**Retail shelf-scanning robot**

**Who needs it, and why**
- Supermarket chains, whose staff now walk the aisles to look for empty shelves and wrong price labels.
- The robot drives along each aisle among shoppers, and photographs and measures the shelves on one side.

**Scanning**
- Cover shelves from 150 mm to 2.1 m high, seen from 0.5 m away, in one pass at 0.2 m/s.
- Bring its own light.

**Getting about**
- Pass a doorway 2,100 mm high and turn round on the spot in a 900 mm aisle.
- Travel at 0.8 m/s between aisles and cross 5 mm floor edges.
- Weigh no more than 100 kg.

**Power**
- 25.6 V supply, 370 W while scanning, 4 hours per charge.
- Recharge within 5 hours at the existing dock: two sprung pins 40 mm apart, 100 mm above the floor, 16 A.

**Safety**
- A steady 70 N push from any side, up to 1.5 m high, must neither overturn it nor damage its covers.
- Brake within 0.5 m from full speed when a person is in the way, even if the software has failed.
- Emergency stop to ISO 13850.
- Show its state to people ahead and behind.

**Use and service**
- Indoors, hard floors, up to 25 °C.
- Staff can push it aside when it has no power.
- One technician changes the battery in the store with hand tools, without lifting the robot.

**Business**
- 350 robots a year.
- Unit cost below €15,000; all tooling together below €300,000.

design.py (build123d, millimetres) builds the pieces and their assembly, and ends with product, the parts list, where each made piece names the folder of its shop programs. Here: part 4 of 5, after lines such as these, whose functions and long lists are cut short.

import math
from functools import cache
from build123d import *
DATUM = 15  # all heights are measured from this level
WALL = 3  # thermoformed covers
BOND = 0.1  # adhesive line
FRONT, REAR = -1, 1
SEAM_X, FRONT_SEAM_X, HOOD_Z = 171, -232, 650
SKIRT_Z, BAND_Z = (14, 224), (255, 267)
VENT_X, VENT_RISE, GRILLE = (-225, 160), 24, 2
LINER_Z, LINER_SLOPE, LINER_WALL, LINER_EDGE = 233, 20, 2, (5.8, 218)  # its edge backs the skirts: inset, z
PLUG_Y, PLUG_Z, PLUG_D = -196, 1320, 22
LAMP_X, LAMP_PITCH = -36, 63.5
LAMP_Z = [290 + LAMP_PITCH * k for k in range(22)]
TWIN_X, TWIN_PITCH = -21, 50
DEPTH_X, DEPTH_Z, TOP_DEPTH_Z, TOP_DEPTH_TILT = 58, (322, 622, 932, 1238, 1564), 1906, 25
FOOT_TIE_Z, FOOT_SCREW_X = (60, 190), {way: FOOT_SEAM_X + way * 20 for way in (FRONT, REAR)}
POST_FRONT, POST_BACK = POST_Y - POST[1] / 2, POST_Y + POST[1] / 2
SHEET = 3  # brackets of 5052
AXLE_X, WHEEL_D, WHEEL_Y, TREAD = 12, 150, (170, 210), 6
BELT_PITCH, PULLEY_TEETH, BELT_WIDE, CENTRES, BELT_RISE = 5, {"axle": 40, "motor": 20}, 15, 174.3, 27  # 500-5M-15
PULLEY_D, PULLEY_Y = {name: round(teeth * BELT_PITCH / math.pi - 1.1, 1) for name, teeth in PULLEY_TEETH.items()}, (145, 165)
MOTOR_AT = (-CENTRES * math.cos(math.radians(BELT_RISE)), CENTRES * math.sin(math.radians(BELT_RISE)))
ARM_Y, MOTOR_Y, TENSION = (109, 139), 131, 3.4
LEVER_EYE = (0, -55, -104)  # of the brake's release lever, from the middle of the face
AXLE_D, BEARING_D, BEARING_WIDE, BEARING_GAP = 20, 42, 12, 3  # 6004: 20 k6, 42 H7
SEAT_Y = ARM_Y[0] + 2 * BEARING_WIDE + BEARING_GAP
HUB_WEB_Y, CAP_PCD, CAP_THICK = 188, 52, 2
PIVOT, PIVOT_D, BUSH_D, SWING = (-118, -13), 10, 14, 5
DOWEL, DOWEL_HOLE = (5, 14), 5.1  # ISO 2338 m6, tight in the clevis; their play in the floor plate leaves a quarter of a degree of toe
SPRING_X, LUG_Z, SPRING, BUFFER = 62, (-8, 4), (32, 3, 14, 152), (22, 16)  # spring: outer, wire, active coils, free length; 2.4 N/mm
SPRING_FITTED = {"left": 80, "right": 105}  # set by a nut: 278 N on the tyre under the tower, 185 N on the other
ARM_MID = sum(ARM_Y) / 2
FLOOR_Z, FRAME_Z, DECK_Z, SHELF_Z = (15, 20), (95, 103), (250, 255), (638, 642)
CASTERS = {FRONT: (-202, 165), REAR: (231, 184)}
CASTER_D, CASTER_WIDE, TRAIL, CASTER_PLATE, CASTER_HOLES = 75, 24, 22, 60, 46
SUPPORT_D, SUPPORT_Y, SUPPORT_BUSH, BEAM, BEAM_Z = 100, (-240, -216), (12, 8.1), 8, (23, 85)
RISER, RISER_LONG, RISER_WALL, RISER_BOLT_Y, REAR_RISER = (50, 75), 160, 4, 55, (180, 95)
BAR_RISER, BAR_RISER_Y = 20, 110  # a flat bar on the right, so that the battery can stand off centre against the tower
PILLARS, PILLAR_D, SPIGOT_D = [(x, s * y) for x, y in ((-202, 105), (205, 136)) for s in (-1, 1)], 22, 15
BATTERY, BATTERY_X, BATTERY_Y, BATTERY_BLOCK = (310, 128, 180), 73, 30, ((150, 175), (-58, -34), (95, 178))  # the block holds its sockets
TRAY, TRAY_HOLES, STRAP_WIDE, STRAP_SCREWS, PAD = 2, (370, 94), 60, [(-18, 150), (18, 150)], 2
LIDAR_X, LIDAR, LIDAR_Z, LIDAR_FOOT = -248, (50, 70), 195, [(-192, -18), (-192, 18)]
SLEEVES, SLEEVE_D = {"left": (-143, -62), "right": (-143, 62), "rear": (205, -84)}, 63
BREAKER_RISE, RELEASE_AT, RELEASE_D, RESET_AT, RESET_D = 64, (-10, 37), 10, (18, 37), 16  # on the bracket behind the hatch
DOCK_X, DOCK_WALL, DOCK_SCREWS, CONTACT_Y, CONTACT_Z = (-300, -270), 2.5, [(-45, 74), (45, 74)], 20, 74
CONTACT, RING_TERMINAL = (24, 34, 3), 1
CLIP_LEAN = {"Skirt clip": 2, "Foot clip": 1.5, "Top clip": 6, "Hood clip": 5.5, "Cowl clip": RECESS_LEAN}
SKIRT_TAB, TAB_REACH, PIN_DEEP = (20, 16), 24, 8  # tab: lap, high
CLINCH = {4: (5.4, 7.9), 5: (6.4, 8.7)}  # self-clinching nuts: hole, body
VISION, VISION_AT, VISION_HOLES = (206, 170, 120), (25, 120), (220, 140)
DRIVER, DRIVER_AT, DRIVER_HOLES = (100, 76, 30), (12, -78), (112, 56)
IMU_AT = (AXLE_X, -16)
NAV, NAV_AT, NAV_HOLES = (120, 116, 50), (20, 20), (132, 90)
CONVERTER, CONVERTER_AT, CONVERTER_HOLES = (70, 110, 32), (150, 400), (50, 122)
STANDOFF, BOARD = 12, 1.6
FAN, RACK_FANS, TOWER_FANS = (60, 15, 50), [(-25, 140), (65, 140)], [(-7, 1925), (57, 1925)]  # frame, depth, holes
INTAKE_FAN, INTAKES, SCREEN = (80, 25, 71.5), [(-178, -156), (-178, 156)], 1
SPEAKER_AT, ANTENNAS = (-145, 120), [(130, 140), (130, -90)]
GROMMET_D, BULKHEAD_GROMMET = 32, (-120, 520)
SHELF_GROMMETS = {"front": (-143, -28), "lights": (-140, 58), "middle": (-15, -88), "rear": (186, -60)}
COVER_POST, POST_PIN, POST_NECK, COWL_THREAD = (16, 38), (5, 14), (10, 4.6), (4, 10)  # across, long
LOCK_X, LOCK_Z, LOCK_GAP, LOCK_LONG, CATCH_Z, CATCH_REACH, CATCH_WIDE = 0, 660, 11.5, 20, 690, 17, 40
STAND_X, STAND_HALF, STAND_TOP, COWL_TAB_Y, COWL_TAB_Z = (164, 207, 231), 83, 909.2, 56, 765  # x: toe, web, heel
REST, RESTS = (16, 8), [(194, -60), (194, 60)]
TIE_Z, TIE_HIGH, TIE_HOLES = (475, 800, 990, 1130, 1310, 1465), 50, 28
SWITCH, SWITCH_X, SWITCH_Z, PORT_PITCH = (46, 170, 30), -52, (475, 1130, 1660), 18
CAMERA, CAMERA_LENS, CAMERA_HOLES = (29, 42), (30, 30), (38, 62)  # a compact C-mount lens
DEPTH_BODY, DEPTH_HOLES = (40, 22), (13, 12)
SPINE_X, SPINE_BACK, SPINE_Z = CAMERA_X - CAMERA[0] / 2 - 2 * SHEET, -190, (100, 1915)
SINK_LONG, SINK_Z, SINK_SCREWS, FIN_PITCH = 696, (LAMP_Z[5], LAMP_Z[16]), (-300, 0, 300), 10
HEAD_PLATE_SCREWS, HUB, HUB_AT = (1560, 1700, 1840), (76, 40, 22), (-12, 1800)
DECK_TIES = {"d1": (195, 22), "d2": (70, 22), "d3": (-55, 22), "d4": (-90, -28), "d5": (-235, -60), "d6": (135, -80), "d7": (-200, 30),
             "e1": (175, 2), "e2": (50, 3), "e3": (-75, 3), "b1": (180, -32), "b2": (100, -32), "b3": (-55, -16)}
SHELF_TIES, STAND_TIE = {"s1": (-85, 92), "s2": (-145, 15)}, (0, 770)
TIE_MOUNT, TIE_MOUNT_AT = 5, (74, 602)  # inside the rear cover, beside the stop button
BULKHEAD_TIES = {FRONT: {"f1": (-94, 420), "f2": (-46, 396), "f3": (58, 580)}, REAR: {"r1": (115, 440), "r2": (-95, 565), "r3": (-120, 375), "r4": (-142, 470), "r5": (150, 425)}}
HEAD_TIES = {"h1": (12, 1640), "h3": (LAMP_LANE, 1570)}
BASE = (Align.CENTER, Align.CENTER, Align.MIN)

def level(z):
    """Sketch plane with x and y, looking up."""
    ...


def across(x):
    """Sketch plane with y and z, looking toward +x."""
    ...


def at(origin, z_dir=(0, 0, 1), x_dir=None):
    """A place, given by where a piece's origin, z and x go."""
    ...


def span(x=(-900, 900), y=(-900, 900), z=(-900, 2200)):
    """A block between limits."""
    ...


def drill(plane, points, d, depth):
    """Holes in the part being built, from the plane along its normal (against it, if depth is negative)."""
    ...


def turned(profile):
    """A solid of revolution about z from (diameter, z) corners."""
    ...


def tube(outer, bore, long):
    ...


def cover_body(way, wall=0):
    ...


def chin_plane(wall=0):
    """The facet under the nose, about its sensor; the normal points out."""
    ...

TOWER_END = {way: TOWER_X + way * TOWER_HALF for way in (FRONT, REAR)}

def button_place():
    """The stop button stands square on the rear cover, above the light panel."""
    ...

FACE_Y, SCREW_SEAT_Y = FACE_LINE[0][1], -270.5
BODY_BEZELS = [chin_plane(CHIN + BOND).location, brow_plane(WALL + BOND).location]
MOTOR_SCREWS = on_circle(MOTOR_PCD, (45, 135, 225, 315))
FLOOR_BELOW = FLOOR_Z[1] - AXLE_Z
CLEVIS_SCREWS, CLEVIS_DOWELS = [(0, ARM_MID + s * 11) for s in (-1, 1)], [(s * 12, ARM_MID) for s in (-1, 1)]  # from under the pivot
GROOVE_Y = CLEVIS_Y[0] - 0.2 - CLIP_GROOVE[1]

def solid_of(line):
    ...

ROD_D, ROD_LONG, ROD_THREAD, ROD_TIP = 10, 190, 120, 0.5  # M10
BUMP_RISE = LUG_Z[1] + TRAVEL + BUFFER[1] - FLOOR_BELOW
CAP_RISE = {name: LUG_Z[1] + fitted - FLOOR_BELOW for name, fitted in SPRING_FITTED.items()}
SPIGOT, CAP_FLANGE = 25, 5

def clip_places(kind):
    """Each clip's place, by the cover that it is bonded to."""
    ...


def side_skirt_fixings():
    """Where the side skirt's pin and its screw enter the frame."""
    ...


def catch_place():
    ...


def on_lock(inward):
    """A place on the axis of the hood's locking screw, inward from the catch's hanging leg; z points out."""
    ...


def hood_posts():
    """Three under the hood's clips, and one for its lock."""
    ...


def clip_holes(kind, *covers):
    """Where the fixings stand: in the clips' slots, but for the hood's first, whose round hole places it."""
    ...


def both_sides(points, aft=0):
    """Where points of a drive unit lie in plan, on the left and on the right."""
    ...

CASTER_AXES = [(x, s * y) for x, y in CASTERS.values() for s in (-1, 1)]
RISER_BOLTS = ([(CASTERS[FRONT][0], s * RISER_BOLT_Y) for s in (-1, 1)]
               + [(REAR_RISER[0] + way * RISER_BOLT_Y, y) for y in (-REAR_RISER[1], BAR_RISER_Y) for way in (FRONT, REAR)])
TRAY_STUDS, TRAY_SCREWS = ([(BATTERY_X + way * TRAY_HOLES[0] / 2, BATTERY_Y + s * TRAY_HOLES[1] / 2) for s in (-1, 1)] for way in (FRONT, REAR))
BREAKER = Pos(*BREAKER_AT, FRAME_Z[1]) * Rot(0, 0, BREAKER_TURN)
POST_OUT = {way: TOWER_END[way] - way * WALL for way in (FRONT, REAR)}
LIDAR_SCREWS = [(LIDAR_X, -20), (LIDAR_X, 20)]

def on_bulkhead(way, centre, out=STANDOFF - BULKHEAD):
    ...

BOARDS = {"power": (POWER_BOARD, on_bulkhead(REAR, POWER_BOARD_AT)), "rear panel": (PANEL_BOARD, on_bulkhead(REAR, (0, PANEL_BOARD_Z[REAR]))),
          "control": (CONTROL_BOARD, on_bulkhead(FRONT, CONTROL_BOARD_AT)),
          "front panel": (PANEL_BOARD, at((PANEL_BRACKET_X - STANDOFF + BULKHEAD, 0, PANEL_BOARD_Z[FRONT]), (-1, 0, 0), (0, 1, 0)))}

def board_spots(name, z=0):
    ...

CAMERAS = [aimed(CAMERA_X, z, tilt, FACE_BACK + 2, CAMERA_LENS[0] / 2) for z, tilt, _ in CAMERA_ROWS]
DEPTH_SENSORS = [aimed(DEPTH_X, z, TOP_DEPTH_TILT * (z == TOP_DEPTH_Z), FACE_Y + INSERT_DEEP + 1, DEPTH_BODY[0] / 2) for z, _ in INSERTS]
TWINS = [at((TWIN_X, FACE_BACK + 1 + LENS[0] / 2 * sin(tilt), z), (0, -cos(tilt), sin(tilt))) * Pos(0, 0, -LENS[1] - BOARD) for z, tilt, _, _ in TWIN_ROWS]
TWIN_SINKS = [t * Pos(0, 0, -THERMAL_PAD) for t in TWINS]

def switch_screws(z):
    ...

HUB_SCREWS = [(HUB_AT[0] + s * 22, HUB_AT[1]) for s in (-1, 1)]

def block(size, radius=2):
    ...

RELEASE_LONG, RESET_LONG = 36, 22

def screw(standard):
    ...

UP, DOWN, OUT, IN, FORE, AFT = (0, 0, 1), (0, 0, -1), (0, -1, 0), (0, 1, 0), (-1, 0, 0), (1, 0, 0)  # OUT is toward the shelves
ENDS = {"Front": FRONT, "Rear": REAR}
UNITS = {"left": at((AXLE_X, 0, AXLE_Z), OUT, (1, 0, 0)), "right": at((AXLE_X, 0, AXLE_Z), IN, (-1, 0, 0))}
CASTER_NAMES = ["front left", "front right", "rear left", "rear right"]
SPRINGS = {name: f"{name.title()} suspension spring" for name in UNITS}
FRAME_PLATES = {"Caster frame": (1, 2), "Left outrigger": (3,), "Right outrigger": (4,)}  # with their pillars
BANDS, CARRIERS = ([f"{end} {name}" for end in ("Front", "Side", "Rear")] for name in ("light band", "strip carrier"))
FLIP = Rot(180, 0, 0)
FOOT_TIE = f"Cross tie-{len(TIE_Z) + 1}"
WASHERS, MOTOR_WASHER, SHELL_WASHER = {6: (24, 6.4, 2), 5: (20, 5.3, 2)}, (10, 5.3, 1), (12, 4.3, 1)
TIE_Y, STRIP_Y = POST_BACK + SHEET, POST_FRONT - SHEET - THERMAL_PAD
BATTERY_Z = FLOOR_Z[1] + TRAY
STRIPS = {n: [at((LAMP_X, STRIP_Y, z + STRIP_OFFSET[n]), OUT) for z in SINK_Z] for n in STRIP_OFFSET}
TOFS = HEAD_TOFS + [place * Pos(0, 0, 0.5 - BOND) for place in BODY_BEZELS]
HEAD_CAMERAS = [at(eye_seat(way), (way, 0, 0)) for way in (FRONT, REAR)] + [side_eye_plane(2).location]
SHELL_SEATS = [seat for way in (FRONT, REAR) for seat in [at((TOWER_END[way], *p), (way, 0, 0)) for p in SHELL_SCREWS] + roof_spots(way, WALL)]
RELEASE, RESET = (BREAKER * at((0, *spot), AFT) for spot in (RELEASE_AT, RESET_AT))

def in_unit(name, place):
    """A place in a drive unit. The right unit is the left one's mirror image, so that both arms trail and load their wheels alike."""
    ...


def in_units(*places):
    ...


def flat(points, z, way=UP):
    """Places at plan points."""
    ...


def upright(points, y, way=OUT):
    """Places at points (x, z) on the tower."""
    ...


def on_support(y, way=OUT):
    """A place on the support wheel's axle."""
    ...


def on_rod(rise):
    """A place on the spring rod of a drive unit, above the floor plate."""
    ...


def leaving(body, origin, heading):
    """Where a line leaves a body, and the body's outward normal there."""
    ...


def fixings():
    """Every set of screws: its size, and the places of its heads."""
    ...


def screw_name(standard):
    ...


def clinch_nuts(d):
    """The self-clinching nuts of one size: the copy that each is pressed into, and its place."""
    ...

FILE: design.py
@cache
def layout():
    """The places of the copies of every piece that doesn't stand as drawn."""
    button = button_place()
    vent, normal = leaving(cover_body(FRONT, WALL), (sum(VENT_X) / 2, 0, HOOD_Z - 12), IN)
    mount, facing = leaving(cover_body(REAR, WALL), (200, *TIE_MOUNT_AT), AFT)
    casters = [Pos(x, y, -DATUM) for x, y in CASTER_AXES]
    on_studs = lambda back: [at((DOCK_X[1] + back, s * CONTACT_Y, CONTACT_Z), AFT) for s in (-1, 1)]
    seats = [Pos(0, 0, ARM_Y[0]), Pos(0, 0, SEAT_Y - BEARING_WIDE)]
    places = {
        "Floor plate": [Pos(0, 0, FLOOR_Z[0])], "Deck": [Pos(0, 0, DECK_Z[0])], "Shelf": [Pos(0, 0, SHELF_Z[0])],
        "Riser": [Pos(CASTERS[FRONT][0], 0, FLOOR_Z[1]), at((REAR_RISER[0], -REAR_RISER[1], FLOOR_Z[1]), UP, OUT)],
        "Bar riser": [at((REAR_RISER[0], BAR_RISER_Y, FLOOR_Z[1]), UP, IN)],
        "Riser sleeve": flat(RISER_BOLTS[:4], FLOOR_Z[1] + RISER_WALL),
        "Caster plate": casters, "Caster fork": casters, "Caster wheel": [c * at((TRAIL, 0, CASTER_D / 2), IN) for c in casters],
        "Deck pillar": flat(PILLARS, FRAME_Z[1]), "Slot spacer": flat(PILLARS, LINER_Z - LINER_WALL), "Cable sleeve": flat(SLEEVES.values(), LINER_Z - 5),
        "Battery tray": [Pos(BATTERY_X, BATTERY_Y, FLOOR_Z[1])], "Battery": [Pos(BATTERY_X, BATTERY_Y, BATTERY_Z)], "Battery strap": [Pos(BATTERY_X, BATTERY_Y, BATTERY_Z)],
        "Battery pad": [Pos(BATTERY_X, BATTERY_Y, BATTERY_Z + BATTERY[2] - 1)], "Tray stud": flat(TRAY_STUDS, FLOOR_Z[1]),
        "Release knob": [RELEASE], "Release nut": [RELEASE * Pos(0, 0, -SHEET) * FLIP],
        "Reset button": [RESET], "Reset button head": [RESET * Pos(0, 0, 2)], "Reset nut": [RESET * Pos(0, 0, -SHEET) * FLIP],
        "Swing arm": [UNITS["left"]], "Mirrored swing arm": [UNITS["right"]], "Clevis": in_units(Pos(PIVOT[0], 0)), "Belt": in_units(Rot(0, 0, 90 - BELT_RISE)),
        "Clevis dowel": flat(both_sides(CLEVIS_DOWELS, PIVOT[0]), FLOOR_Z[0]),
        "Lidar": [Pos(LIDAR_X, 0, LIDAR_Z)], "Breaker bracket": [BREAKER], "Main breaker": [BREAKER * Pos(0, 0, BREAKER_RISE)],
        "Breaker nut": [BREAKER * at((-SHEET - 36 - RING_TERMINAL, y, BREAKER_RISE), FORE) for y in (-14, 14)],
        "Charging contact": on_studs(-DOCK_WALL - CONTACT[2]), "Contact stud": on_studs(-DOCK_WALL - CONTACT[2]),
        "Contact nut": on_studs(0), "Contact lock nut": on_studs(3.2 + RING_TERMINAL),
        "Bearing inner ring": in_units(*seats), "Bearing outer ring": in_units(*seats),
        "Inner spacer": in_units(Pos(0, 0, ARM_Y[0] + BEARING_WIDE)), "Outer spacer": in_units(Pos(0, 0, ARM_Y[0] + BEARING_WIDE)),
        "Bearing cap": in_units(Pos(0, 0, ARM_Y[0] - CAP_THICK)), "Tyre": in_units(Pos(0, 0, WHEEL_Y[0])),
        "Axle washer": in_units(Pos(0, 0, ARM_Y[0]) * FLIP, Pos(0, 0, HUB_WEB_Y)), "Pulley washer": in_units(Pos(*MOTOR_AT, PULLEY_Y[1])),
        "Gearmotor": in_units(Pos(*MOTOR_AT, MOTOR_Y)), "Gearmotor shaft": in_units(Pos(*MOTOR_AT)), "Motor pulley": in_units(Pos(*MOTOR_AT)),
        "Pivot bush": in_units(Pos(*PIVOT, ARM_Y[0]), Pos(*PIVOT, ARM_Y[1]) * FLIP), "Pivot pin": in_units(Pos(*PIVOT)),
        "E-clip": in_units(Pos(*PIVOT, GROOVE_Y + 0.05)), "Motor washer": in_units(*(Pos(*MOTOR_AT) * Pos(*p, ARM_Y[1]) for p in MOTOR_SCREWS)),
        "Spring rod": in_units(on_rod(0)), "Buffer": in_units(on_rod(0), on_rod(BUMP_RISE - BUFFER[1])),
        "Spring cap": [in_unit(name, on_rod(rise - SPIGOT)) for name, rise in CAP_RISE.items()],
        "Rod nut": in_units(on_rod(BUMP_RISE)) + [in_unit(name, on_rod(rise + CAP_FLANGE)) for name, rise in CAP_RISE.items()],
        **{spring: [in_unit(name, on_rod(LUG_Z[1] - FLOOR_BELOW))] for name, spring in SPRINGS.items()},
        "Foot beam": upright([(0, 0)], POST_FRONT), "Support spacer": on_support(SUPPORT_Y[0]), "Support nut": on_support(POST_FRONT - BEAM),
        "Support wheel": on_support(SUPPORT_Y[1]), "Support wheel bush": on_support(SUPPORT_Y[1]),
        "Cross tie": upright([(0, z) for z in TIE_Z], TIE_Y) + upright([(0, FOOT_TIE_Z[1])], POST_FRONT), "Head plate": upright([(0, 0)], TIE_Y),
        "Network switch": upright([(SWITCH_X, z) for z in SWITCH_Z], TIE_Y, IN), "USB hub": upright([HUB_AT], POST_BACK),
        "Fan": upright(TOWER_FANS, TIE_Y, IN) + flat(RACK_FANS, SHELF_Z[1]),
        "Intake screen": flat(INTAKES, DECK_Z[1]), "Intake fan": flat(INTAKES, DECK_Z[1] + SCREEN), "Shell washer": SHELL_SEATS,
        "Bulkhead washer": [head * Pos(0, 0, -MOTOR_WASHER[2]) for name in ("bulkhead feet", "bulkhead posts") for head in fixings()[name][1]],
        "Camera spacer": [camera * at((-CAMERA[0] / 2, 0, 0), (-1, 0, 0), (0, 0, -1)) for camera in CAMERAS],
        "Shelf camera": CAMERAS, "Depth sensor": DEPTH_SENSORS, "ToF sensor": TOFS, "Head camera": HEAD_CAMERAS,
        "Lamp heat sink": [Pos(LAMP_X, POST_FRONT - SHEET, z) for z in SINK_Z], "Long lamp board": STRIPS[6], "Short lamp board": STRIPS[5],
        "Twin heat sink": TWIN_SINKS, "Twin thermal pad": TWIN_SINKS, "Twin lamp board": TWINS,
        "Long thermal pad": upright([(LAMP_X, z) for z in SINK_Z], POST_FRONT - SHEET),
        "Lamp lens": [t * Pos(s * TWIN_PITCH / 2, 0, BOARD) for t in TWINS for s in (-1, 1)] + upright([(LAMP_X, z) for z in LAMP_Z], STRIP_Y - BOARD),
        "Power board": [BOARDS["power"][1]], "Control board": [BOARDS["control"][1]], "Panel light board": [BOARDS["front panel"][1], BOARDS["rear panel"][1]],
        "Standoff": [spot for name in BOARDS for spot in board_spots(name, -STANDOFF)],
        "Cover stud": flat(clip_holes("Foot clip"), DECK_Z[0]), "Cowl post": flat(clip_holes("Foot clip", "Rear cowl"), SHELF_Z[1]),
        "Hood post": flat(hood_posts(), SHELF_Z[1]), "Hood rest": flat(RESTS, STAND_TOP), "Hood catch": [catch_place()],
        "Hood screw": [on_lock(LOCK_GAP - POST_NECK[0] / 2 - LOCK_LONG)], "Tie mount": [at(mount, -facing) * Pos(0, 0, BOND) * Rot(0, 0, 90)],
        "Tail bar": [Pos(0, 0, BATTERY_Z)],
        "Skirt pin": [side_skirt_fixings()[0] * Pos(0, 0, -PIN_DEEP)] + flat(clip_holes("Skirt clip", "Rear skirt"), FRAME_Z[1] - PIN_DEEP),
        "Bulkhead grommet": [on_bulkhead(way, BULKHEAD_GROMMET, 0) for way in (FRONT, REAR)], "Shelf grommet": flat(SHELF_GROMMETS.values(), SHELF_Z[1]),
        "Converter": [on_bulkhead(FRONT, CONVERTER_AT, 0)], "Vision computer": flat([VISION_AT], DECK_Z[1]), "Motor driver": flat([DRIVER_AT], DECK_Z[1]),
        "Inertial sensor": flat([IMU_AT], DECK_Z[1]), "Navigation computer": flat([NAV_AT], SHELF_Z[1]),
        "Speaker": flat([SPEAKER_AT], SHELF_Z[1]), "Antenna": flat(ANTENNAS, SHELF_Z[1]),
        "Tower cheek": [across(POST_OUT[FRONT] - WALL).location, across(POST_OUT[REAR]).location],
        "Screw cap": [at((TOWER_END[way], PLUG_Y, PLUG_Z), (way, 0, 0)) for way in (FRONT, REAR)],
        "Ribbed insert": upright([(DEPTH_X, z) for z in DEPTH_Z], FACE_Y), "Tall ribbed insert": upright([(DEPTH_X, TOP_DEPTH_Z)], FACE_Y),
        "Chin plate": [chin_plane().location], "Chin bezel": BODY_BEZELS[:1], "Brow bezel": BODY_BEZELS[1:],
        "Stop button": [button], "Stop button head": [button * Pos(0, 0, 3)], "Button nut": [button * Pos(0, 0, -WALL - BOND) * FLIP],
        "Vent grille": [at(vent, -normal, normal.cross(Vector(UP))) * Pos(0, 12, BOND)], "LED strip": [Pos(0, 0, BAND_Z[0] + 1)],
    }
    places |= {name: in_units(Pos()) for name in ("Axle", "Axle key", "Axle pulley", "Wheel hub")}
    places |= {name: [Pos(0, 0, FRAME_Z[0])] for name in FRAME_PLATES}
    places |= {f"Clinch nut M{d}": [place for _, place in clinch_nuts(d)] for d in CLINCH}
    places |= {name: [Pos(0, 0, BAND_Z[0])] for name in BANDS + CARRIERS}
    places |= {kind: [place for row in clip_places(kind).values() for place in row] for kind in CLIP_LEAN}
    for standard, heads in fixings().values():
        places.setdefault(screw_name(standard), []).extend(heads)
    return places


def raised(point):
    """A point of the robot, measured from the floor."""
    return list(Vector(*point) + (0, 0, DATUM))


def copies(name, piece):
    return [Pos(0, 0, DATUM) * place * piece for place in layout().get(name, [Pos()])]


def screws(standard):
    return copies(screw_name(standard), screw(standard))


def make_battery_pad():
    return block((BATTERY[0] - 30, STRAP_WIDE - 10, PAD + 1), 5)


def suspension_spring(name):
    return tube(SPRING[0], SPRING[0] - 2 * SPRING[1], SPRING_FITTED[name])


def make_left_suspension_spring():
    return suspension_spring("left")


def make_right_suspension_spring():
    return suspension_spring("right")


def make_rod_nut():
    with BuildPart() as nut:
        add([hex_nut(15, 10, ROD_D, 3.5), turned([(ROD_D, 0), (21.8, 0), (21.8, 1.5), (14, 3), (ROD_D, 3)])])
    return nut.part


def make_hood_screw():
    with BuildPart() as grub:
        add(solid_of([(3.1, -LOCK_LONG), (4, 0.5 - LOCK_LONG), (4, 0)]))
        with BuildSketch():
            RegularPolygon(1, 6, major_radius=False)
        extrude(amount=-2.5, mode=Mode.SUBTRACT)
    return grub.part


def make_hood_rest():
    with BuildPart() as rest:
        Cylinder(REST[0] / 2, REST[1], align=BASE)
        fillet(rest.edges().sort_by(Axis.Z)[-1], 6)
    return rest.part


def make_tie_mount():
    with BuildPart() as mount:
        add([block((19, 19, 1.5)), block((7, 10, TIE_MOUNT), 1)])
        add(span(y=(-2.5, 2.5), z=(1.5, TIE_MOUNT - 1.2)), mode=Mode.SUBTRACT)
    return mount.part


def make_clevis_dowel():
    d, long = DOWEL
    return solid_of([(d - 0.4, 0), (d, 0.8), (d, long - 0.8), (d - 0.4, long)])


def make_inertial_sensor():
    with BuildPart() as sensor:
        add([block((26, 26, 11)), block((44, 26, 2))])
        drill(level(0), [(-18, 0), (18, 0)], 3.4, 2)
    return sensor.part


def hex_nut(flats, high, d, insert=0):
    with BuildPart() as nut:
        with BuildSketch():
            RegularPolygon(flats / 2, 6, major_radius=False)
            Circle(d / 2, mode=Mode.SUBTRACT)
        extrude(amount=high)
        if insert:
            add(turned([(d, high), (flats - 0.4, high), (flats * 0.8, high + insert), (d, high + insert)]))
    return nut.part


# ================================================================ bill of materials
WHITE, BLUE, BLACK, LIT = "#ecebe4 plastic", "#1c6cc8 plastic", "#232324 plastic", "#38f0a0 plastic"
MADE = [
    ("ABS V0", WHITE, ["Hood", "Rear cowl", "Front cover", "Side cover", "Rear cover", "Front tower shell", "Rear tower shell"]),
    ("ABS V0", WHITE, ["Tower cheek", "Front foot rim", "Rear foot rim", "Vent grille", "Chin plate"]),
    ("ABS V0", BLUE, ["Front skirt", "Side skirt", "Rear skirt"]),
    ("ABS V0", BLACK, ["Gap liner", "Cable sleeve"]),
    ("PC-ABS V0", BLACK, ["Upper face panel", "Lower face panel", "Front foot panel", "Rear foot panel", "Ribbed insert", "Tall ribbed insert", "Front head bezel",
        "Rear head bezel"]),
    ("PA12", BLACK, ["Chin bezel", "Brow bezel", "Tail block", "Left skirt tab", "Right skirt tab"]),
    ("PA6-GF30 V0", BLACK, ["Dock block"]),
    ("PA12 V0", BLUE, ["Service hatch"]),
    ("PA12", WHITE, ["Side camera pod"]),
    ("PC", LIT, ["Front light panel", "Rear light panel"]),
    ("acrylic", "#48f468 plastic", BANDS),
    ("acrylic", "white plastic", CARRIERS),
    ("mild steel S235", "black paint", ["Floor plate", *FRAME_PLATES, "Riser", "Bar riser"]),
    ("mild steel S235", "zinc steel", ["Battery tray", "Battery strap", "Bearing cap", "Riser sleeve", "Tail bar"]),
    ("steel C45", "blackened steel", ["Axle", "Pivot pin", "Spring rod", "Inner spacer", "Outer spacer", "Tray stud", "Support spacer"]),
    ("spring steel", "blackened steel", list(SPRINGS.values())),
    ("aluminium 6061-T6", "aluminium", ["Swing arm", "Mirrored swing arm", "Clevis", "Wheel hub", "Spring cap", "Deck pillar", "Foot beam", "Hood post", "Cowl post"]),
    ("aluminium 6061-T6", "black anodised aluminium", ["Slot spacer"]),
    ("aluminium 6063-T6", "black anodised aluminium", ["Front post", "Rear post", "Lamp heat sink", "Twin heat sink"]),
    ("aluminium 5052-H32", "black anodised aluminium", ["Deck", "Camera spine", "Lamp cheek", "Cross tie", "Head plate", "Seam rail", "Front head bracket",
        "Rear head bracket"]),
    ("aluminium 5052-H32", "aluminium", ["Front bulkhead", "Rear bulkhead", "Shelf", "Panel bracket", "Lidar bracket", "Breaker bracket", "Skirt clip", "Foot clip",
        "Top clip", "Hood clip", "Cowl clip", "Hood catch", "Cowl stand", "Chin bracket", "Camera spacer"]),
    ("phosphor bronze", "nickel", ["Charging contact"]),
    ("TPU", "grey rubber", ["Tyre"]),
    ("foam", "black rubber", ["Battery pad"]),
    ("silicone", "grey rubber", ["Long thermal pad", "Twin thermal pad"]),
    ("FR4", "black plastic", ["Long lamp board", "Short lamp board", "Twin lamp board"]),
    ("FR4", "white plastic", ["Panel light board"]),
    ("FR4", "green plastic", ["Power board", "Control board"]),
]


def thread(d, start, end, male=False, pitch=None):
    return {"male": male, "d": d, "pitch": pitch or {3: 0.5, 4: 0.7, 5: 0.8, 10: 1, 16: 1, 22: 1.5}[d], "from": list(start), "to": list(end)}


def bought(what, finish, grams, threads=(), **more):
    return {"bought": what, "finish": finish, "grams": grams, **({"threads": list(threads)} if threads else {}), **more}


GEARMOTOR = ("flat brushless servo motor 24 V 120 W with 10:1 gearhead, 3.5 N m at 300 rpm, with Hall sensors, 1024-line encoder and spring-applied brake, "
             "which has a release lever with a switch")
RELEASE_CABLE, RESET_BUTTON = "twist-lock pull cable with knob, M10x1 panel bush, 5 mm housing", "push button 16 mm, one NO and one NC contact, break before make, 24 V 3 A"
CASTER = "swivel caster 75 mm, double ball race, polyurethane tread, 60 kg"
STOP_BUTTON = "emergency stop button 22 mm to IEC 60947-5-5, latching, red 40 mm palm head, yellow collar, two NC contacts, 24 V 3 A"
SUPPORT_WHEEL = "wheel 100 x 24, grey polyurethane tread, on two 608 ball bearings with their spacer bush, 100 kg"
BOUGHT = {
    "Gearmotor": bought(GEARMOTOR, "black paint", 1850, [thread(5, (*p, 0), (*p, -12)) for p in MOTOR_SCREWS]),
    "Gearmotor shaft": bought(GEARMOTOR, "steel", 65, [thread(5, (0, 0, PULLEY_Y[1] - 0.5), (0, 0, PULLEY_Y[1] - 13.5))]),
    "Axle pulley": bought("timing pulley HTD 40-5M-15, bore 20 with keyway", "aluminium", 140),
    "Motor pulley": bought("flanged timing pulley HTD 20-5M-15, bore 14 with keyway", "steel", 105),
    "Belt": bought("toothed belt HTD 500-5M-15", "black rubber", 28, material="rubber CR"),
    "Axle key": bought("parallel key DIN 6885 A 6x6x36", "steel", 10),
    "Bearing inner ring": {"bought": "BEARING 6004"}, "Bearing outer ring": {"bought": "BEARING 6004"},
    "Axle washer": bought("shaft end washer 6.4 x 24 x 2", "zinc steel", 7), "Pulley washer": bought("shaft end washer 5.3 x 20 x 2", "zinc steel", 5),
    "Pivot bush": bought("flanged sintered bronze bush 10 x 14 x 12", "bronze", 7, material="sintered bronze"), "E-clip": {"bought": "DIN6799 8"},
    "Buffer": bought("hollow rubber buffer 22 x 16", "black rubber", 6, material="rubber NR"),
    "Caster plate": bought(CASTER, "zinc steel", 130), "Caster fork": bought(CASTER, "zinc steel", 190), "Caster wheel": bought(CASTER, "dark grey plastic", 120),

    "Support wheel": bought(SUPPORT_WHEEL, "grey plastic", 150), "Support wheel bush": bought(SUPPORT_WHEEL, "steel", 12), "Support nut": {"bought": "ISO7040 M8"},
    "Rod nut": bought("flange lock nut DIN 6926 M10", "zinc steel", 13, [thread(ROD_D, (0, 0, 0), (0, 0, 10), pitch=1.5)]),
    "Battery": bought("LiFePO4 battery 25.6 V 60 Ah in a steel case, with high-side BMS protection, thermistor, coulomb counter, USB data port, 35 A fuse "
                      "and a separate charge port with 20 A fuse", "dark grey paint", 15000),
    "Main breaker": bought("main switch and circuit breaker 30 A 32 V DC", "black plastic", 60,
                           [thread(3, (-SHEET, y, 0), (-SHEET - 7, y, 0)) for y in (-19, 19)] + [thread(5, (-SHEET - 36, y, 0), (-SHEET - 46, y, 0), True) for y in (-14, 14)]),
    "Converter": bought("DC-DC converter 24 V to 12 V 20 A", "aluminium", 480), "Motor driver": bought("dual brushless motor driver 24 V 2 x 20 A with two safe-torque-off inputs and low-side brake switches", "black paint", 320),
    "Vision computer": bought("vision computer with GPU and SSD, 24 V 110 W", "dark grey paint", 4800),
    "Navigation computer": bought("navigation computer with Wi-Fi, 24 V 30 W", "dark grey paint", 1000),
    "Network switch": bought("10-port gigabit PoE network switch with two fan outlets, 24 V 4 W", "dark grey paint", 290, [thread(4, (0, z, 0), (0, z, 9)) for _, z in switch_screws(0)]),
    "USB hub": bought("6-port USB 3 hub 5 V", "dark grey paint", 80, [thread(4, (x - HUB_AT[0], 0, 0), (x - HUB_AT[0], 0, 9)) for x, _ in HUB_SCREWS]),
    "Lidar": bought("planar lidar scanner 270 degrees 20 m with two PNP field outputs, on while clear and healthy, 12 V 4 W", "black plastic", 130, [thread(3, (0, y, 0), (0, y, 7)) for _, y in LIDAR_SCREWS]),
    "Shelf camera": bought("GigE PoE camera 29 x 29 with PTP clock and compact C-mount lens 30 x 30, 2.5 W", "black paint", 130,
                           [thread(3, (-CAMERA[0] / 2, 0, -back), (6.5 - CAMERA[0] / 2, 0, -back)) for back in CAMERA_HOLES]),
    "Depth sensor": bought("PoE depth camera, 3 W", "black paint", 70,
                           [thread(3, (SPINE_X - DEPTH_X, y, -DEPTH_HOLES[1]), (SPINE_X - DEPTH_X - 6.5, y, -DEPTH_HOLES[1])) for y in (-DEPTH_HOLES[0], DEPTH_HOLES[0])]),
    "ToF sensor": bought("time-of-flight camera module, USB 5 V 0.5 W", "black plastic", 8), "Head camera": bought("camera module with M12 lens, USB 5 V 0.6 W", "black plastic", 7),
    "Inertial sensor": bought("inertial measurement unit 3.3 V, serial", "aluminium", 18),
    "Lamp lens": bought("triple TIR lens 26 mm for three LEDs, frosted, with adhesive rim", "#d8d8d2 plastic", 4, material="acrylic"),
    "Fan": bought("fan 60 x 15, 12 V 2 W", "black plastic", 40), "Speaker": bought("speaker 50 mm 8 ohm 3 W", "black plastic", 60),
    "Antenna": bought("Wi-Fi antenna with adhesive base and lead", "black plastic", 30),
    "LED strip": bought("flexible self-adhesive RGB LED strip 12 V 12 W", "white plastic", 45, material="silicone"),
    "Stop button": bought(STOP_BUTTON, "#f2c300 plastic", 45, [thread(22, (0, 0, 0), (0, 0, -38), True)]), "Stop button head": bought(STOP_BUTTON, "#c8141c plastic", 15),
    "Button nut": bought("panel nut M22x1.5", "black plastic", 2, [thread(22, (0, 0, 0), (0, 0, 4))]),
    "Hood rest": bought("self-adhesive rubber bumper 16 x 8", "black rubber", 2, material="rubber EPDM"), "Hood screw": {"bought": f"ISO4026 M4x{LOCK_LONG}"},
    "Tie mount": bought("self-adhesive cable tie mount 19 x 19", "white plastic", 1, material="PA6"),
    "Bulkhead grommet": bought("rubber grommet for a 32 mm hole in 2 mm sheet", "black rubber", 3, material="rubber EPDM"),
    "Shelf grommet": bought("rubber grommet for a 32 mm hole in 4 mm sheet", "black rubber", 3, material="rubber EPDM"),
    "Screw cap": bought("self-adhesive screw cover cap 22 mm", WHITE, 1, material="ABS"),
    "Contact stud": {"bought": "STUD M4x16"}, "Contact nut": {"bought": "ISO4032 M4"}, "Contact lock nut": {"bought": "ISO10511 M4"}, "Breaker nut": {"bought": "ISO7040 M5"},
    "Standoff": {"bought": "STANDOFF M3x12"}, "Clinch nut M4": {"bought": "CLINCH M4"}, "Clinch nut M5": {"bought": "CLINCH M5"}, "Cover stud": {"bought": "STUD M4x25"},
    "Motor washer": {"bought": "ISO7089 M5"}, "Bulkhead washer": {"bought": "ISO7089 M5"}, "Shell washer": bought("large washer ISO 7093 4.3 x 12 x 1", "zinc steel", 1),
    **{name: {"bought": f"ISO2338 {DOWEL[0]}x{DOWEL[1]}"} for name in ("Clevis dowel", "Skirt pin")},
    "Intake fan": bought("fan 80 x 25, 12 V 3.6 W, 25 L/s, 70 Pa", "black plastic", 85), "Intake screen": bought("mesh dust screen for an 80 mm frame", "black plastic", 6),
    "Release knob": bought(RELEASE_CABLE, "zinc steel", 31, [thread(RELEASE_D, (0, 0, 0), (0, 0, -RELEASE_LONG), True)]),
    "Release nut": bought("panel nut M10x1", "zinc steel", 2, [thread(RELEASE_D, (0, 0, 0), (0, 0, 3))]),
    "Reset button": bought(RESET_BUTTON, "black plastic", 10, [thread(RESET_D, (0, 0, 0), (0, 0, -RESET_LONG), True)]), "Reset button head": bought(RESET_BUTTON, "blue plastic", 1),
    "Reset nut": bought("panel nut M16x1", "black plastic", 1, [thread(RESET_D, (0, 0, 0), (0, 0, 3))]),
}


def pieces():
    made = {name: {"folder": name.lower().replace(" ", "_"), "material": material, "finish": finish} for material, finish, names in MADE for name in names}
    made["Spring rod"]["threads"] = [thread(ROD_D, (0, 0, ROD_LONG), (0, 0, ROD_LONG - ROD_THREAD), True, 1.5)]
    return made | BOUGHT | {screw_name(standard): {"bought": standard, "finish": "blackened steel"} for standard, _ in fixings().values()}


# ================================================================ bodies, joins and joints
def each(*names):
    """All copies of these pieces."""
    return [f"{name}-{k + 1}" for name in names for k in range(len(layout().get(name, [0])))]


def some(name, numbers):
    return [f"{name}-{k}" for k in numbers]


def fixed(*names):
    """The copies of these sets of screws."""
    count, found = {}, {}
    for name, (standard, heads) in fixings().items():
        first = count.get(standard, 0)
        count[standard] = first + len(heads)
        found[name] = some(screw_name(standard), range(first + 1, count[standard] + 1))
    return [copy for name in names for copy in found[name]]


def motor_washers(k):
    return some("Motor washer", range(4 * k - 3, 4 * k + 1))


def clips_of(cover):
    """The clips bonded to a cover, each with the way it comes from."""
    return [(f"{kind}-{k}", -place.x_axis.direction) for kind in CLIP_LEAN
            for k, (owner, place) in enumerate(((owner, place) for owner, row in clip_places(kind).items() for place in row), 1) if owner == cover]


def nuts_in(*sheets):
    """The clinch nuts of these copies, or of all: nut, sheet and the way it comes from."""
    return [(f"Clinch nut M{d}-{k}", sheet, place.z_axis.direction) for d in CLINCH for k, (sheet, place) in enumerate(clinch_nuts(d), 1) if sheet in sheets or not sheets]


def standoffs_of(board):
    return [f"Standoff-{k}" for k, name in enumerate((name for name in BOARDS for _ in board_spots(name)), 1) if name == board]


CLIPPED = ["Front skirt", "Side skirt", "Rear skirt", "Front cover", "Side cover", "Rear cover", "Rear cowl", "Hood"]
BOARD_MOUNTS = {"power": ("Power board-1", "Rear bulkhead-1"), "rear panel": ("Panel light board-2", "Rear bulkhead-1"),
                "control": ("Control board-1", "Front bulkhead-1"), "front panel": ("Panel light board-1", "Panel bracket-1")}
ARMS = {"left": "Swing arm-1", "right": "Mirrored swing arm-1"}
STRIP_COPIES = [("Long lamp board-1", 6), ("Short lamp board-1", 5), ("Long lamp board-2", 6), ("Short lamp board-2", 5)]


def bodies():
    found = {"frame": ["Floor plate-1"]}
    for k, name in enumerate(UNITS, 1):
        one, two = lambda *names: [f"{n}-{k}" for n in names], lambda *names: [f"{n}-{i}" for n in names for i in (2 * k - 1, 2 * k)]
        found[f"{name} swing arm"] = ([ARMS[name]] + one("Gearmotor", "Outer spacer", "Bearing cap", "Belt") + two("Pivot bush", "Bearing outer ring")
                                      + motor_washers(k) + fixed(f"{name} gearmotor", f"{name} jack", f"{name} cap"))
        found[f"{name} wheel"] = (one("Axle", "Axle key", "Axle pulley", "Wheel hub", "Tyre", "Inner spacer") + two("Bearing inner ring", "Axle washer")
                                  + fixed(f"{name} bearings", f"{name} wheel"))
        found[f"{name} motor shaft"] = one("Gearmotor shaft", "Motor pulley", "Pulley washer") + fixed(f"{name} pulley")
    for k, name in enumerate(CASTER_NAMES, 1):
        found |= {f"{name} caster fork": [f"Caster fork-{k}"], f"{name} caster wheel": [f"Caster wheel-{k}"]}
    found["support wheel"] = ["Support wheel-1"]
    return found


def joins():
    lamp_boards = [board for board in each("Twin lamp board") for _ in range(2)] + [board for board, count in STRIP_COPIES for _ in range(count)]
    glued = [*zip(each("Lamp lens"), lamp_boards), *((clip, f"{cover}-1") for cover in CLIPPED for clip, _ in clips_of(cover)),
             *zip(each("ToF sensor"), ["Front head bezel-1", "Front head bezel-1", "Rear head bezel-1", "Chin bezel-1", "Brow bezel-1"]),
             *zip(each("Head camera"), ["Front head bezel-1", "Rear head bezel-1", "Side camera pod-1"]),
             ("Side camera pod-1", "Rear tower shell-1"), ("Chin plate-1", "Hood-1"), ("Hood catch-1", "Hood-1"), ("Front light panel-1", "Hood-1"),
             *((tab, "Front skirt-1") for tab in each("Left skirt tab", "Right skirt tab")), ("Tail block-1", "Rear skirt-1"), ("Tie mount-1", "Rear cover-1"),
             *((rest, "Cowl stand-1") for rest in each("Hood rest")),
             ("Rear light panel-1", "Rear cover-1"), ("Vent grille-1", "Side cover-1"), ("Battery pad-1", "Battery strap-1"),
             *((copy, "Deck-1") for copy in each("Cable sleeve", *BANDS, *CARRIERS)),
             *(("LED strip-1", carrier) for carrier in each(*CARRIERS)),
             *((copy, "Shelf-1") for copy in each("Antenna")), *zip(each("Buffer"), ["Floor plate-1", "Rod nut-1", "Floor plate-1", "Rod nut-2"])]
    for k, end in enumerate(ENDS, 1):
        glued += [(f"Tower cheek-{k}", f"{end} post-1"), (f"{end} foot rim-1", f"{end} post-1"), (f"Screw cap-{k}", f"{end} tower shell-1")]
    # Standoffs, studs and nuts are self-clinching: the sheet flows into a groove under a knurl, drawn as a plain press fit
    pressed = [*((standoff, mount) for name, (_, mount) in BOARD_MOUNTS.items() for standoff in standoffs_of(name)), *((stud, "Deck-1") for stud in each("Cover stud")),
               *((nut, sheet) for nut, sheet, _ in nuts_in()), *zip(each("Contact stud"), each("Charging contact")), *zip(each("Skirt pin"), each(*FRAME_PLATES)),
               *((f"{part}-{k + 1}", seats[k // 2]) for k in range(4)
                 for part, seats in (("Pivot bush", list(ARMS.values())), ("Bearing inner ring", each("Axle")), ("Clevis dowel", each("Clevis"))))]
    snapped = [("Service hatch-1", "Rear skirt-1"),
               *zip(each("E-clip"), each("Pivot pin")), *zip(each("Bulkhead grommet", "Shelf grommet"), ["Front bulkhead-1", "Rear bulkhead-1"] + ["Shelf-1"] * len(SHELF_GROMMETS))]
    return [[*pair, how] for how, pairs in (("glue", glued), ("press", pressed), ("snap", snapped), ("overmould", zip(each("Tyre"), each("Wheel hub")))) for pair in pairs]


def hinge(name, on, place, axis, **more):
    return {"name": name, "type": "hinge", "on": on, "moves": name, "at": raised(place), "axis": list(axis), **more}


def joints():
    found = []
    for name in UNITS:
        point = lambda *p: in_unit(name, Pos(*p)).position
        found += [hinge(f"{name} swing arm", "frame", point(*PIVOT, ARM_MID), OUT, range=[-SWING, SWING]),  # into dips, over sills
                  hinge(f"{name} wheel", f"{name} swing arm", point(0, 0, ARM_MID), OUT), hinge(f"{name} motor shaft", f"{name} swing arm", point(*MOTOR_AT, MOTOR_Y), OUT)]
    for name, (x, y) in zip(CASTER_NAMES, CASTER_AXES):
        found += [hinge(f"{name} caster fork", "frame", (x, y, FRAME_Z[0] - 12), UP), hinge(f"{name} caster wheel", f"{name} caster fork", (x + TRAIL, y, CASTER_D / 2 - DATUM), OUT)]
    return found + [hinge("support wheel", "frame", on_support(sum(SUPPORT_Y) / 2)[0].position, OUT)]


def release_cable():
    """Its housing stops on the left brake's lever and its wire hooks on the right one's, so that one pull frees both wheels, with or without power."""
    eyes = [[f"{name} swing arm", raised(in_unit(name, Pos(*MOTOR_AT, MOTOR_Y) * Pos(*LEVER_EYE)).position), list(OUT)] for name in ("right", "left")]
    way = [["frame", raised((x, -82, z)), list(AFT)] for x, z in ((-85, 88), (70, 135))]
    knob = ["frame", raised((RELEASE * Pos(0, 0, -RELEASE_LONG)).position), list(RELEASE.z_axis.direction)]
    return {"d": 5, "finish": "black plastic", "through": [*eyes, *way, knob]}


# ================================================================ order of assembly
def put(what, way=None, travel=60, **more):
    what = [what] if isinstance(what, str) else list(what)
    return {"put": what, **({"from": list(way), "travel": travel} if way is not None else {}), **more}


def bolt(*names, travel=8):
    """The steps that drive these sets of screws, one for each direction."""
    steps = []
    for name in names:
        standard, heads = fixings()[name]
        ways = {}
        for copy, head in zip(fixed(name), heads):
            ways.setdefault(tuple(round(c, 6) + 0 for c in head.z_axis.direction), []).append(copy)
        steps += [put(found, way, float(standard.split("x")[1]) + travel) for way, found in ways.items()]
    return steps


def clinch(*sheets):
    return [put(nut, way, 10) for nut, _, way in nuts_in(*sheets)]


def group(name, steps, way=None, travel=60, **more):
    """Built on the bench, then fitted as one."""
    return [{"group": name, "steps": steps}, put("@" + name, way, travel, **more)]


def with_nuts(sheets, way, travel=60):
    """Each sheet has its nuts pressed in on the bench, and is then fitted."""
    return [step for sheet in sheets for step in (group(f"{sheet.lower()} with nuts", [put(sheet), *clinch(sheet)], way, travel) if nuts_in(sheet) else [put(sheet, way, travel)])]


def drive_unit_steps(k, name):
    out, inner, outer = UNITS[name].z_axis.direction, 2 * k - 1, 2 * k
    bearing = lambda i: put([f"Bearing inner ring-{i}", f"Bearing outer ring-{i}"], -out)
    return group(f"{name} drive unit", [
        put(ARMS[name]), put(f"Pivot bush-{inner}", -out), put(f"Pivot bush-{outer}", out),
        *group(f"{name} axle", [put(f"Axle-{k}"), bearing(outer), put([f"Inner spacer-{k}", f"Outer spacer-{k}"], -out), bearing(inner), put(f"Axle washer-{inner}", -out),
                                *bolt(f"{name} bearings")], -out, 100),
        put(f"Bearing cap-{k}", -out), *bolt(f"{name} cap"),
        *group(f"{name} clevis", [put(f"Clevis-{k}"), put(some("Clevis dowel", (inner, outer)), DOWN, 20)], DOWN), put(f"Pivot pin-{k}", out, 80), put(f"E-clip-{k}", UP, 30),
        put([f"Gearmotor-{k}", f"Gearmotor shaft-{k}"], -out, 80),
        put(f"Axle key-{k}", UNITS[name].x_axis.direction, 20), put(f"Axle pulley-{k}", out), put(f"Motor pulley-{k}", out), put(f"Pulley washer-{k}", out),
        *bolt(f"{name} pulley"), put(f"Belt-{k}", in_place="wound"),  # it slides onto the plain pulley with the motor slack in its slots
        *bolt(f"{name} jack"), put(motor_washers(k), out), *bolt(f"{name} gearmotor"),
        *group(f"{name} tyred wheel", [put(f"Wheel hub-{k}"), put(f"Tyre-{k}", in_place="poured")], out), put(f"Axle washer-{outer}", out), *bolt(f"{name} wheel")], UP, 250)


def board_steps(name):
    out = BOARDS[name][1].z_axis.direction
    return [put(standoffs_of(name), -out, 16), put(BOARD_MOUNTS[name][0], out), *bolt(f"{name} board")]


def clipped(cover, *steps):
    return [put(f"{cover}-1"), *(put(clip, way, 40) for clip, way in clips_of(cover)), *steps]


def order():
    facing = BREAKER.x_axis.direction
    back_of = lambda name, k, travel=30: put(f"{name}-{k}", -layout()[name][k - 1].z_axis.direction, travel)
    twins = [step for k, place in enumerate(TWINS, 1) for out in [place.z_axis.direction] for step in group(f"twin lamp {k}", [
        put(f"Twin heat sink-{k}"), put(f"Twin thermal pad-{k}", out), put(f"Twin lamp board-{k}", out), *bolt(f"twin {k}"),
        put(some("Lamp lens", (2 * k - 1, 2 * k)), out)], AFT, 110)]
    contacts = [step for k in (1, 2) for step in group(f"contact {k}", [put(f"Charging contact-{k}"), put(f"Contact stud-{k}", FORE)], FORE)]
    frame_plates = [step for n, (name, pillars) in enumerate(FRAME_PLATES.items(), 1) for step in group(name.lower(), [
        put(f"{name}-1"), put(f"Skirt pin-{n}", layout()["Skirt pin"][n - 1].z_axis.direction, 20), put(some("Deck pillar", pillars), UP),
        *bolt(*(f"pillar {k}" for k in pillars))], UP, 250)]
    sensor = lambda name, k: [*group(f"{name} sensor", [put(f"{name.title()} bezel-1"), back_of("ToF sensor", k)], TOFS[k - 1].z_axis.direction, 20), *bolt(f"{name} bezel")]
    washers = lambda name: [put(copy, place.z_axis.direction, 10) for copy, place in zip(each(name), layout()[name])]
    base = [
        put("Floor plate-1"), put(some("Buffer", (1, 3)) + each("Tray stud"), UP), *bolt("tray studs"),
        put(each("Riser", "Bar riser"), UP, 200), *(put(f"Riser sleeve-{k}", way, 40) for k, way in enumerate((OUT, IN, FORE, AFT), 1)), *frame_plates, *bolt("risers"),
        *(step for k, name in enumerate(UNITS, 1) for step in drive_unit_steps(k, name)), *bolt("clevises"),
        put(each("Spring rod"), UP, 150), *bolt("spring rods"),
        *(step for k in (1, 2) for step in group(f"bump stop {k}", [put(f"Rod nut-{k}"), put(f"Buffer-{2 * k}", DOWN)], UP, 140)),
        put(each(*SPRINGS.values()), UP, 160), put(each("Spring cap"), UP, 120), put(some("Rod nut", (3, 4)), UP, 80),
        *(put([f"Caster {part}-{k}" for part in ("plate", "fork", "wheel")], DOWN, 110) for k in range(1, 5)), *bolt("casters", travel=100),
        # Breaker and dock get their leads on the bench, where the terminal nuts lie open.
        *group("service panel", [put("Breaker bracket-1"), put("Release knob-1", facing), put(each("Reset button", "Reset button head"), facing),
                                 put(each("Release nut", "Reset nut", "Main breaker"), -facing), *bolt("breaker"), put(each("Breaker nut"), -facing, 20)], UP, 150),
        *bolt("breaker bracket"),
        *group("dock", [put("Dock block-1"), *contacts, put(each("Contact nut"), AFT), put(each("Contact lock nut"), AFT)], FORE), *bolt("dock"),
        *group("lidar", [put("Lidar bracket-1"), put("Lidar-1", UP), *bolt("lidar")], UP, 160), *bolt("lidar bracket"),
        put("Gap liner-1", UP), put(each("Slot spacer"), UP),
        *group("deck", [put("Deck-1"), put(each("Cover stud", "Cable sleeve"), DOWN)], UP), *bolt("deck"),
        put(each("Intake screen"), UP), put(each("Intake fan"), UP), *bolt("intake fans"),
        *group("battery", [put("Battery tray-1"), *clinch("Battery tray-1"), put("Battery-1", UP, 250),
                           *group("strap", [put("Battery strap-1"), put("Battery pad-1", DOWN)], UP), *bolt("strap")], AFT, 420), put("Tail bar-1", AFT), *bolt("tray")]
    tower = [
        *group("tower frame", [
            put("Front post-1"), *with_nuts(some("Cross tie", range(1, 7)) + ["Head plate-1"], IN), put("Rear post-1", OUT, 100), *bolt("cross ties"),
            put("Tower cheek-1", FORE), put("Tower cheek-2", AFT), *with_nuts(each("Front head bracket", "Rear head bracket"), UP, 130), *bolt("head brackets"),
            put(each("Network switch") + some("Fan", (1, 2)), IN), *bolt("switches", "tower fans"), put("USB hub-1", OUT, 100), *bolt("hub"),
            put("Seam rail-1", IN), *bolt("seam rail"),
            *group("camera column", [put("Camera spine-1"), put(each("Depth sensor"), FORE), *bolt("depth sensors"),
                                     put(each("Camera spacer"), AFT), put(each("Shelf camera"), AFT), *bolt("cameras")], OUT, 100),
            *bolt("spine"), *with_nuts([FOOT_TIE], OUT), *bolt("foot tie"), put(each("Lamp heat sink"), OUT), *bolt("lamp sinks"),
            put(each("Long thermal pad"), OUT), put(each("Long lamp board", "Short lamp board"), OUT), *bolt("lamp boards"), put(each("Lamp lens")[2 * len(TWINS):], OUT),
            *group("top lamps", [put("Lamp cheek-1"), *twins, *bolt("twin sinks")], OUT, 100), *bolt("lamp cheek")], path=[[0, 0, 2], [0, -200, 0]]), *bolt("posts"),
        *group("tower support", [put("Foot beam-1"), put("Support spacer-1", IN), put(each("Support wheel", "Support wheel bush"), IN), *bolt("support wheel"),
                                 put("Support nut-1", OUT)], OUT), *bolt("foot beam")]
    rack = [
        *group("front bulkhead", [put("Front bulkhead-1"), *clinch("Front bulkhead-1"), put("Bulkhead grommet-1", FORE),
                                  *board_steps("control"), put("Converter-1", FORE), *bolt("converter")], path=[[0, 0, 10], [0, 450, 0]]),
        *group("rear bulkhead", [put("Rear bulkhead-1"), *clinch("Rear bulkhead-1"), put("Bulkhead grommet-2", AFT), *board_steps("power"), *board_steps("rear panel")],
               path=[[0, 0, 10], [0, 450, 0]]), *washers("Bulkhead washer"), *bolt("bulkhead feet", "bulkhead posts"),
        put(each("Vision computer", "Motor driver", "Inertial sensor"), UP, 400), *bolt("vision computer", "motor driver", "inertial sensor"),
        *group("shelf", [put("Shelf-1"), put(each("Hood post", "Cowl post"), UP), *bolt("cover posts")], UP), *bolt("shelf"),
        put(some("Fan", (3, 4)) + each("Shelf grommet", "Navigation computer", "Speaker", "Antenna"), UP),
        *group("chin", [put("Chin bracket-1"), *sensor("chin", 4)], UP),
        *group("cowl stand", [put("Cowl stand-1"), *clinch("Cowl stand-1"), *sensor("brow", 5), put(each("Hood rest"), UP)], UP),
        *bolt("stand toes", "chin bracket", travel=270), put(fixed("stand heel"), path=[[0, 0, 14], [120, 0, 0]]),
        *group("front light", [put("Panel bracket-1"), *board_steps("front panel")], UP), *bolt("shelf units", "rack fans"),
        put(each(*CARRIERS), UP, 30), put("LED strip-1", UP, 30), put(each(*BANDS), UP, 30)]
    covers = [
        put(each("Front foot rim", "Rear foot rim"), OUT),
        *(put(f"{end} tower shell-1", (way, 0, 0), 40) for end, way in ENDS.items()), *washers("Shell washer"), *bolt("shells"),
        put("Screw cap-1", FORE), put("Screw cap-2", AFT),
        *group("side camera", [put("Side camera pod-1"), back_of("Head camera", 3)], IN),
        *group("front head", [put("Front head bezel-1"), back_of("ToF sensor", 1), back_of("ToF sensor", 2), back_of("Head camera", 1)], FORE, 80),
        *group("rear head", [put("Rear head bezel-1"), back_of("ToF sensor", 3), back_of("Head camera", 2)], AFT, 80), *bolt("bezels"),
        *group("front skirt", clipped("Front skirt", put("Left skirt tab-1", IN), put("Right skirt tab-1", OUT)), FORE, 200), *bolt("front skirt"),
        *group("side skirt", clipped("Side skirt"), path=[[8, 0, 0], [0, 100, 0]]), *bolt("side skirt"),
        *group("rear skirt", clipped("Rear skirt", put("Tail block-1", FORE)), path=[[0, 0, 7], [150, 0, 0]]), *bolt("rear skirt"), put("Service hatch-1", facing),
        *(put(f"{name} panel-1", OUT) for name in ("Upper face", "Lower face", "Front foot", "Rear foot")), *bolt("face", "face foot", "face top"),
        put(each("Ribbed insert", "Tall ribbed insert"), OUT), *bolt("inserts"),
        *group("front cover", clipped("Front cover"), path=[[0, 0, 5.5], [-200, 0, 0]]),
        *group("side cover", clipped("Side cover", put("Vent grille-1", OUT)), path=[[0, 0, 10], [0, 100, 0]]),
        *group("rear cover", clipped("Rear cover", put(["Rear light panel-1", "Tie mount-1"], FORE), put(["Stop button-1", "Stop button head-1"], layout()["Stop button"][0].z_axis.direction),
                                     put("Button nut-1", layout()["Button nut"][0].z_axis.direction)), path=[[0, 0, 10], [150, 0, 0]]), *bolt("covers"),
        *group("cowl", clipped("Rear cowl"), AFT, 150), *bolt("cowl"),
        *group("hood", clipped("Hood", put("Front light panel-1", AFT), put("Chin plate-1", chin_plane().z_dir), *with_nuts(["Hood catch-1"], OUT)),
               path=[[0, 0, 260], [0, 400, 0]]), put("Hood screw-1", on_lock(0).z_axis.direction, 40)]
    return base + tower + rack + covers


# ================================================================ wiring
def plug(copy, by, place, out, row=None):
    return {"on": copy, "by": by, "at": list(place), "out": list(out), **({"row": list(row)} if row is not None else {})}


def behind(copy, by, place, x, y, deep):
    """A socket in the back of a camera or sensor."""
    return plug(copy, by, (place * Pos(x, y, -deep)).position, -place.z_axis.direction, place.x_axis.direction)


def on_power(ref):
    return {"board": "Power board-1", "ref": ref, "keyed": "by its label and the length of its lead"}


def on_control(ref):
    return {"board": "Control board-1", "ref": ref, "keyed": "by its label and the length of its lead"}


def tie(name, bundle):
    """A cable tie through one of the bridges: by its name, or (lane, height, side) on a cross tie."""
    off = bundle / 2 + 0.3
    if name in DECK_TIES or name in SHELF_TIES:
        copy, spot, z = ("Deck-1", DECK_TIES[name], DECK_Z[1]) if name in DECK_TIES else ("Shelf-1", SHELF_TIES[name], SHELF_Z[1])
        return {"tie": copy, "at": [*spot, z + off], "along": [1, 0, 0]}
    if name in HEAD_TIES:
        return {"tie": "Head plate-1", "at": [HEAD_TIES[name][0], POST_BACK - off, HEAD_TIES[name][1]], "along": list(UP)}
    for end, way in ENDS.items():
        if name in BULKHEAD_TIES[way]:
            return {"tie": f"{end} bulkhead-1", "at": [POST_OUT[way] + way * off, *BULKHEAD_TIES[way][name]], "along": list(UP)}
    x, z, way = name
    return {"tie": f"Cross tie-{TIE_Z.index(z) + 1}", "at": [x, TIE_Y + off if way == IN else POST_BACK - off, z], "along": list(UP)}


WIRED = "LED strip-1"  # the harnesses are laid and plugged after this step, before any cover goes on
CHARGE_AMPS = 16


def harness(name, ends, runs, holds=None, wires=(), cables=(), after=WIRED):
    """A run lists its ends, holds and leading points, and may end in its cover; the free lengths come from the cutting list."""
    lengths, laid, holds = iter(CUT_LENGTHS.get(name, ())), [], holds or {}
    for run in runs:
        cover = None if run[-1] in ends or run[-1] in holds else run[-1]
        *way, last = run[:-1] if cover else run
        via = [item for stop in way for item in ([stop, next(lengths, 0)] if isinstance(stop, str) else [raised(stop)])] + [last]
        laid.append({"via": via, "cover": cover} if cover else via)
    ends, holds = ({key: spot | {"at": raised(spot["at"])} if "at" in spot else spot for key, spot in spots.items()} for spots in (ends, holds))
    return {"name": name, "after": after, "ends": ends, "holds": holds, "runs": laid, "wires": list(wires), "cables": list(cables)}


def lead(name, kind, a, b, *way, holds=None, after=WIRED):
    """One ready-made cable."""
    return harness(name, {"a": a, "b": b}, [["a", *way, "b"]], holds, cables=[{**kind, "from": "a", "to": "b"}], after=after)


def pair(net, a, b, size, amps, pins=((2, 1), (2, 1))):
    """Plus and minus between two ends."""
    return [[name, f"{a}.{pins[0][k]}", f"{b}.{pins[1][k]}", f"{size} {colour}", amps] for k, (name, colour) in enumerate(((net, "red"), ("GND", "black")))]


def straight(a, b, nets, size, amps):
    """Pin to pin: {net: colour}."""
    return [[net, f"{a}.{k}", f"{b}.{k}", f"{size} {colour}", amps] for k, (net, colour) in enumerate(nets.items(), 1)]


PATCH, USB, THIN_USB, COAX = {"kind": "slim Cat6", "d": 3.6, "amps": 0.2}, {"kind": "USB cable", "d": 4, "amps": 0.7}, {"kind": "USB cable", "d": 2.2, "amps": 0.12}, {"kind": "coax", "d": 2.5}
RGB = {"+12V_AUX>+12V": "yellow", "RED": "red", "GREEN": "green", "BLUE": "blue"}
SWITCH_Y, DRIVER_TOP, NAV_Z = TIE_Y + SWITCH[2] / 2, DECK_Z[1] + DRIVER[2], SHELF_Z[1] + 24


def on_case(copy, centre, size, by, way, along, z):
    """A socket in an upright wall of a case."""
    row = (abs(way[1]), abs(way[0]), 0)
    return plug(copy, by, [c + w * s / 2 + r * along for c, w, s, r in zip(centre, way, size, row)] + [z], way, row)


def on_nav(by, way, along):
    return on_case("Navigation computer-1", NAV_AT, NAV, by, way, along, NAV_Z)


def on_vision(by, way, along, z):
    return on_case("Vision computer-1", VISION_AT, VISION, by, way, along, z)


def on_driver(by, way, along):
    return on_case("Motor driver-1", DRIVER_AT, DRIVER, by, way, along, DRIVER_TOP - 12)


def on_switch_end(k, by, way, x):
    return plug(f"Network switch-{k}", by, (SWITCH_X + x, TIE_Y + 9, SWITCH_Z[k - 1] + way[2] * SWITCH[1] / 2), way, AFT)


def on_converter(by, rise):
    return plug("Converter-1", by, (POST_OUT[FRONT] - 15, CONVERTER_AT[0] - CONVERTER[0] / 2, CONVERTER_AT[1] + rise), OUT, UP)
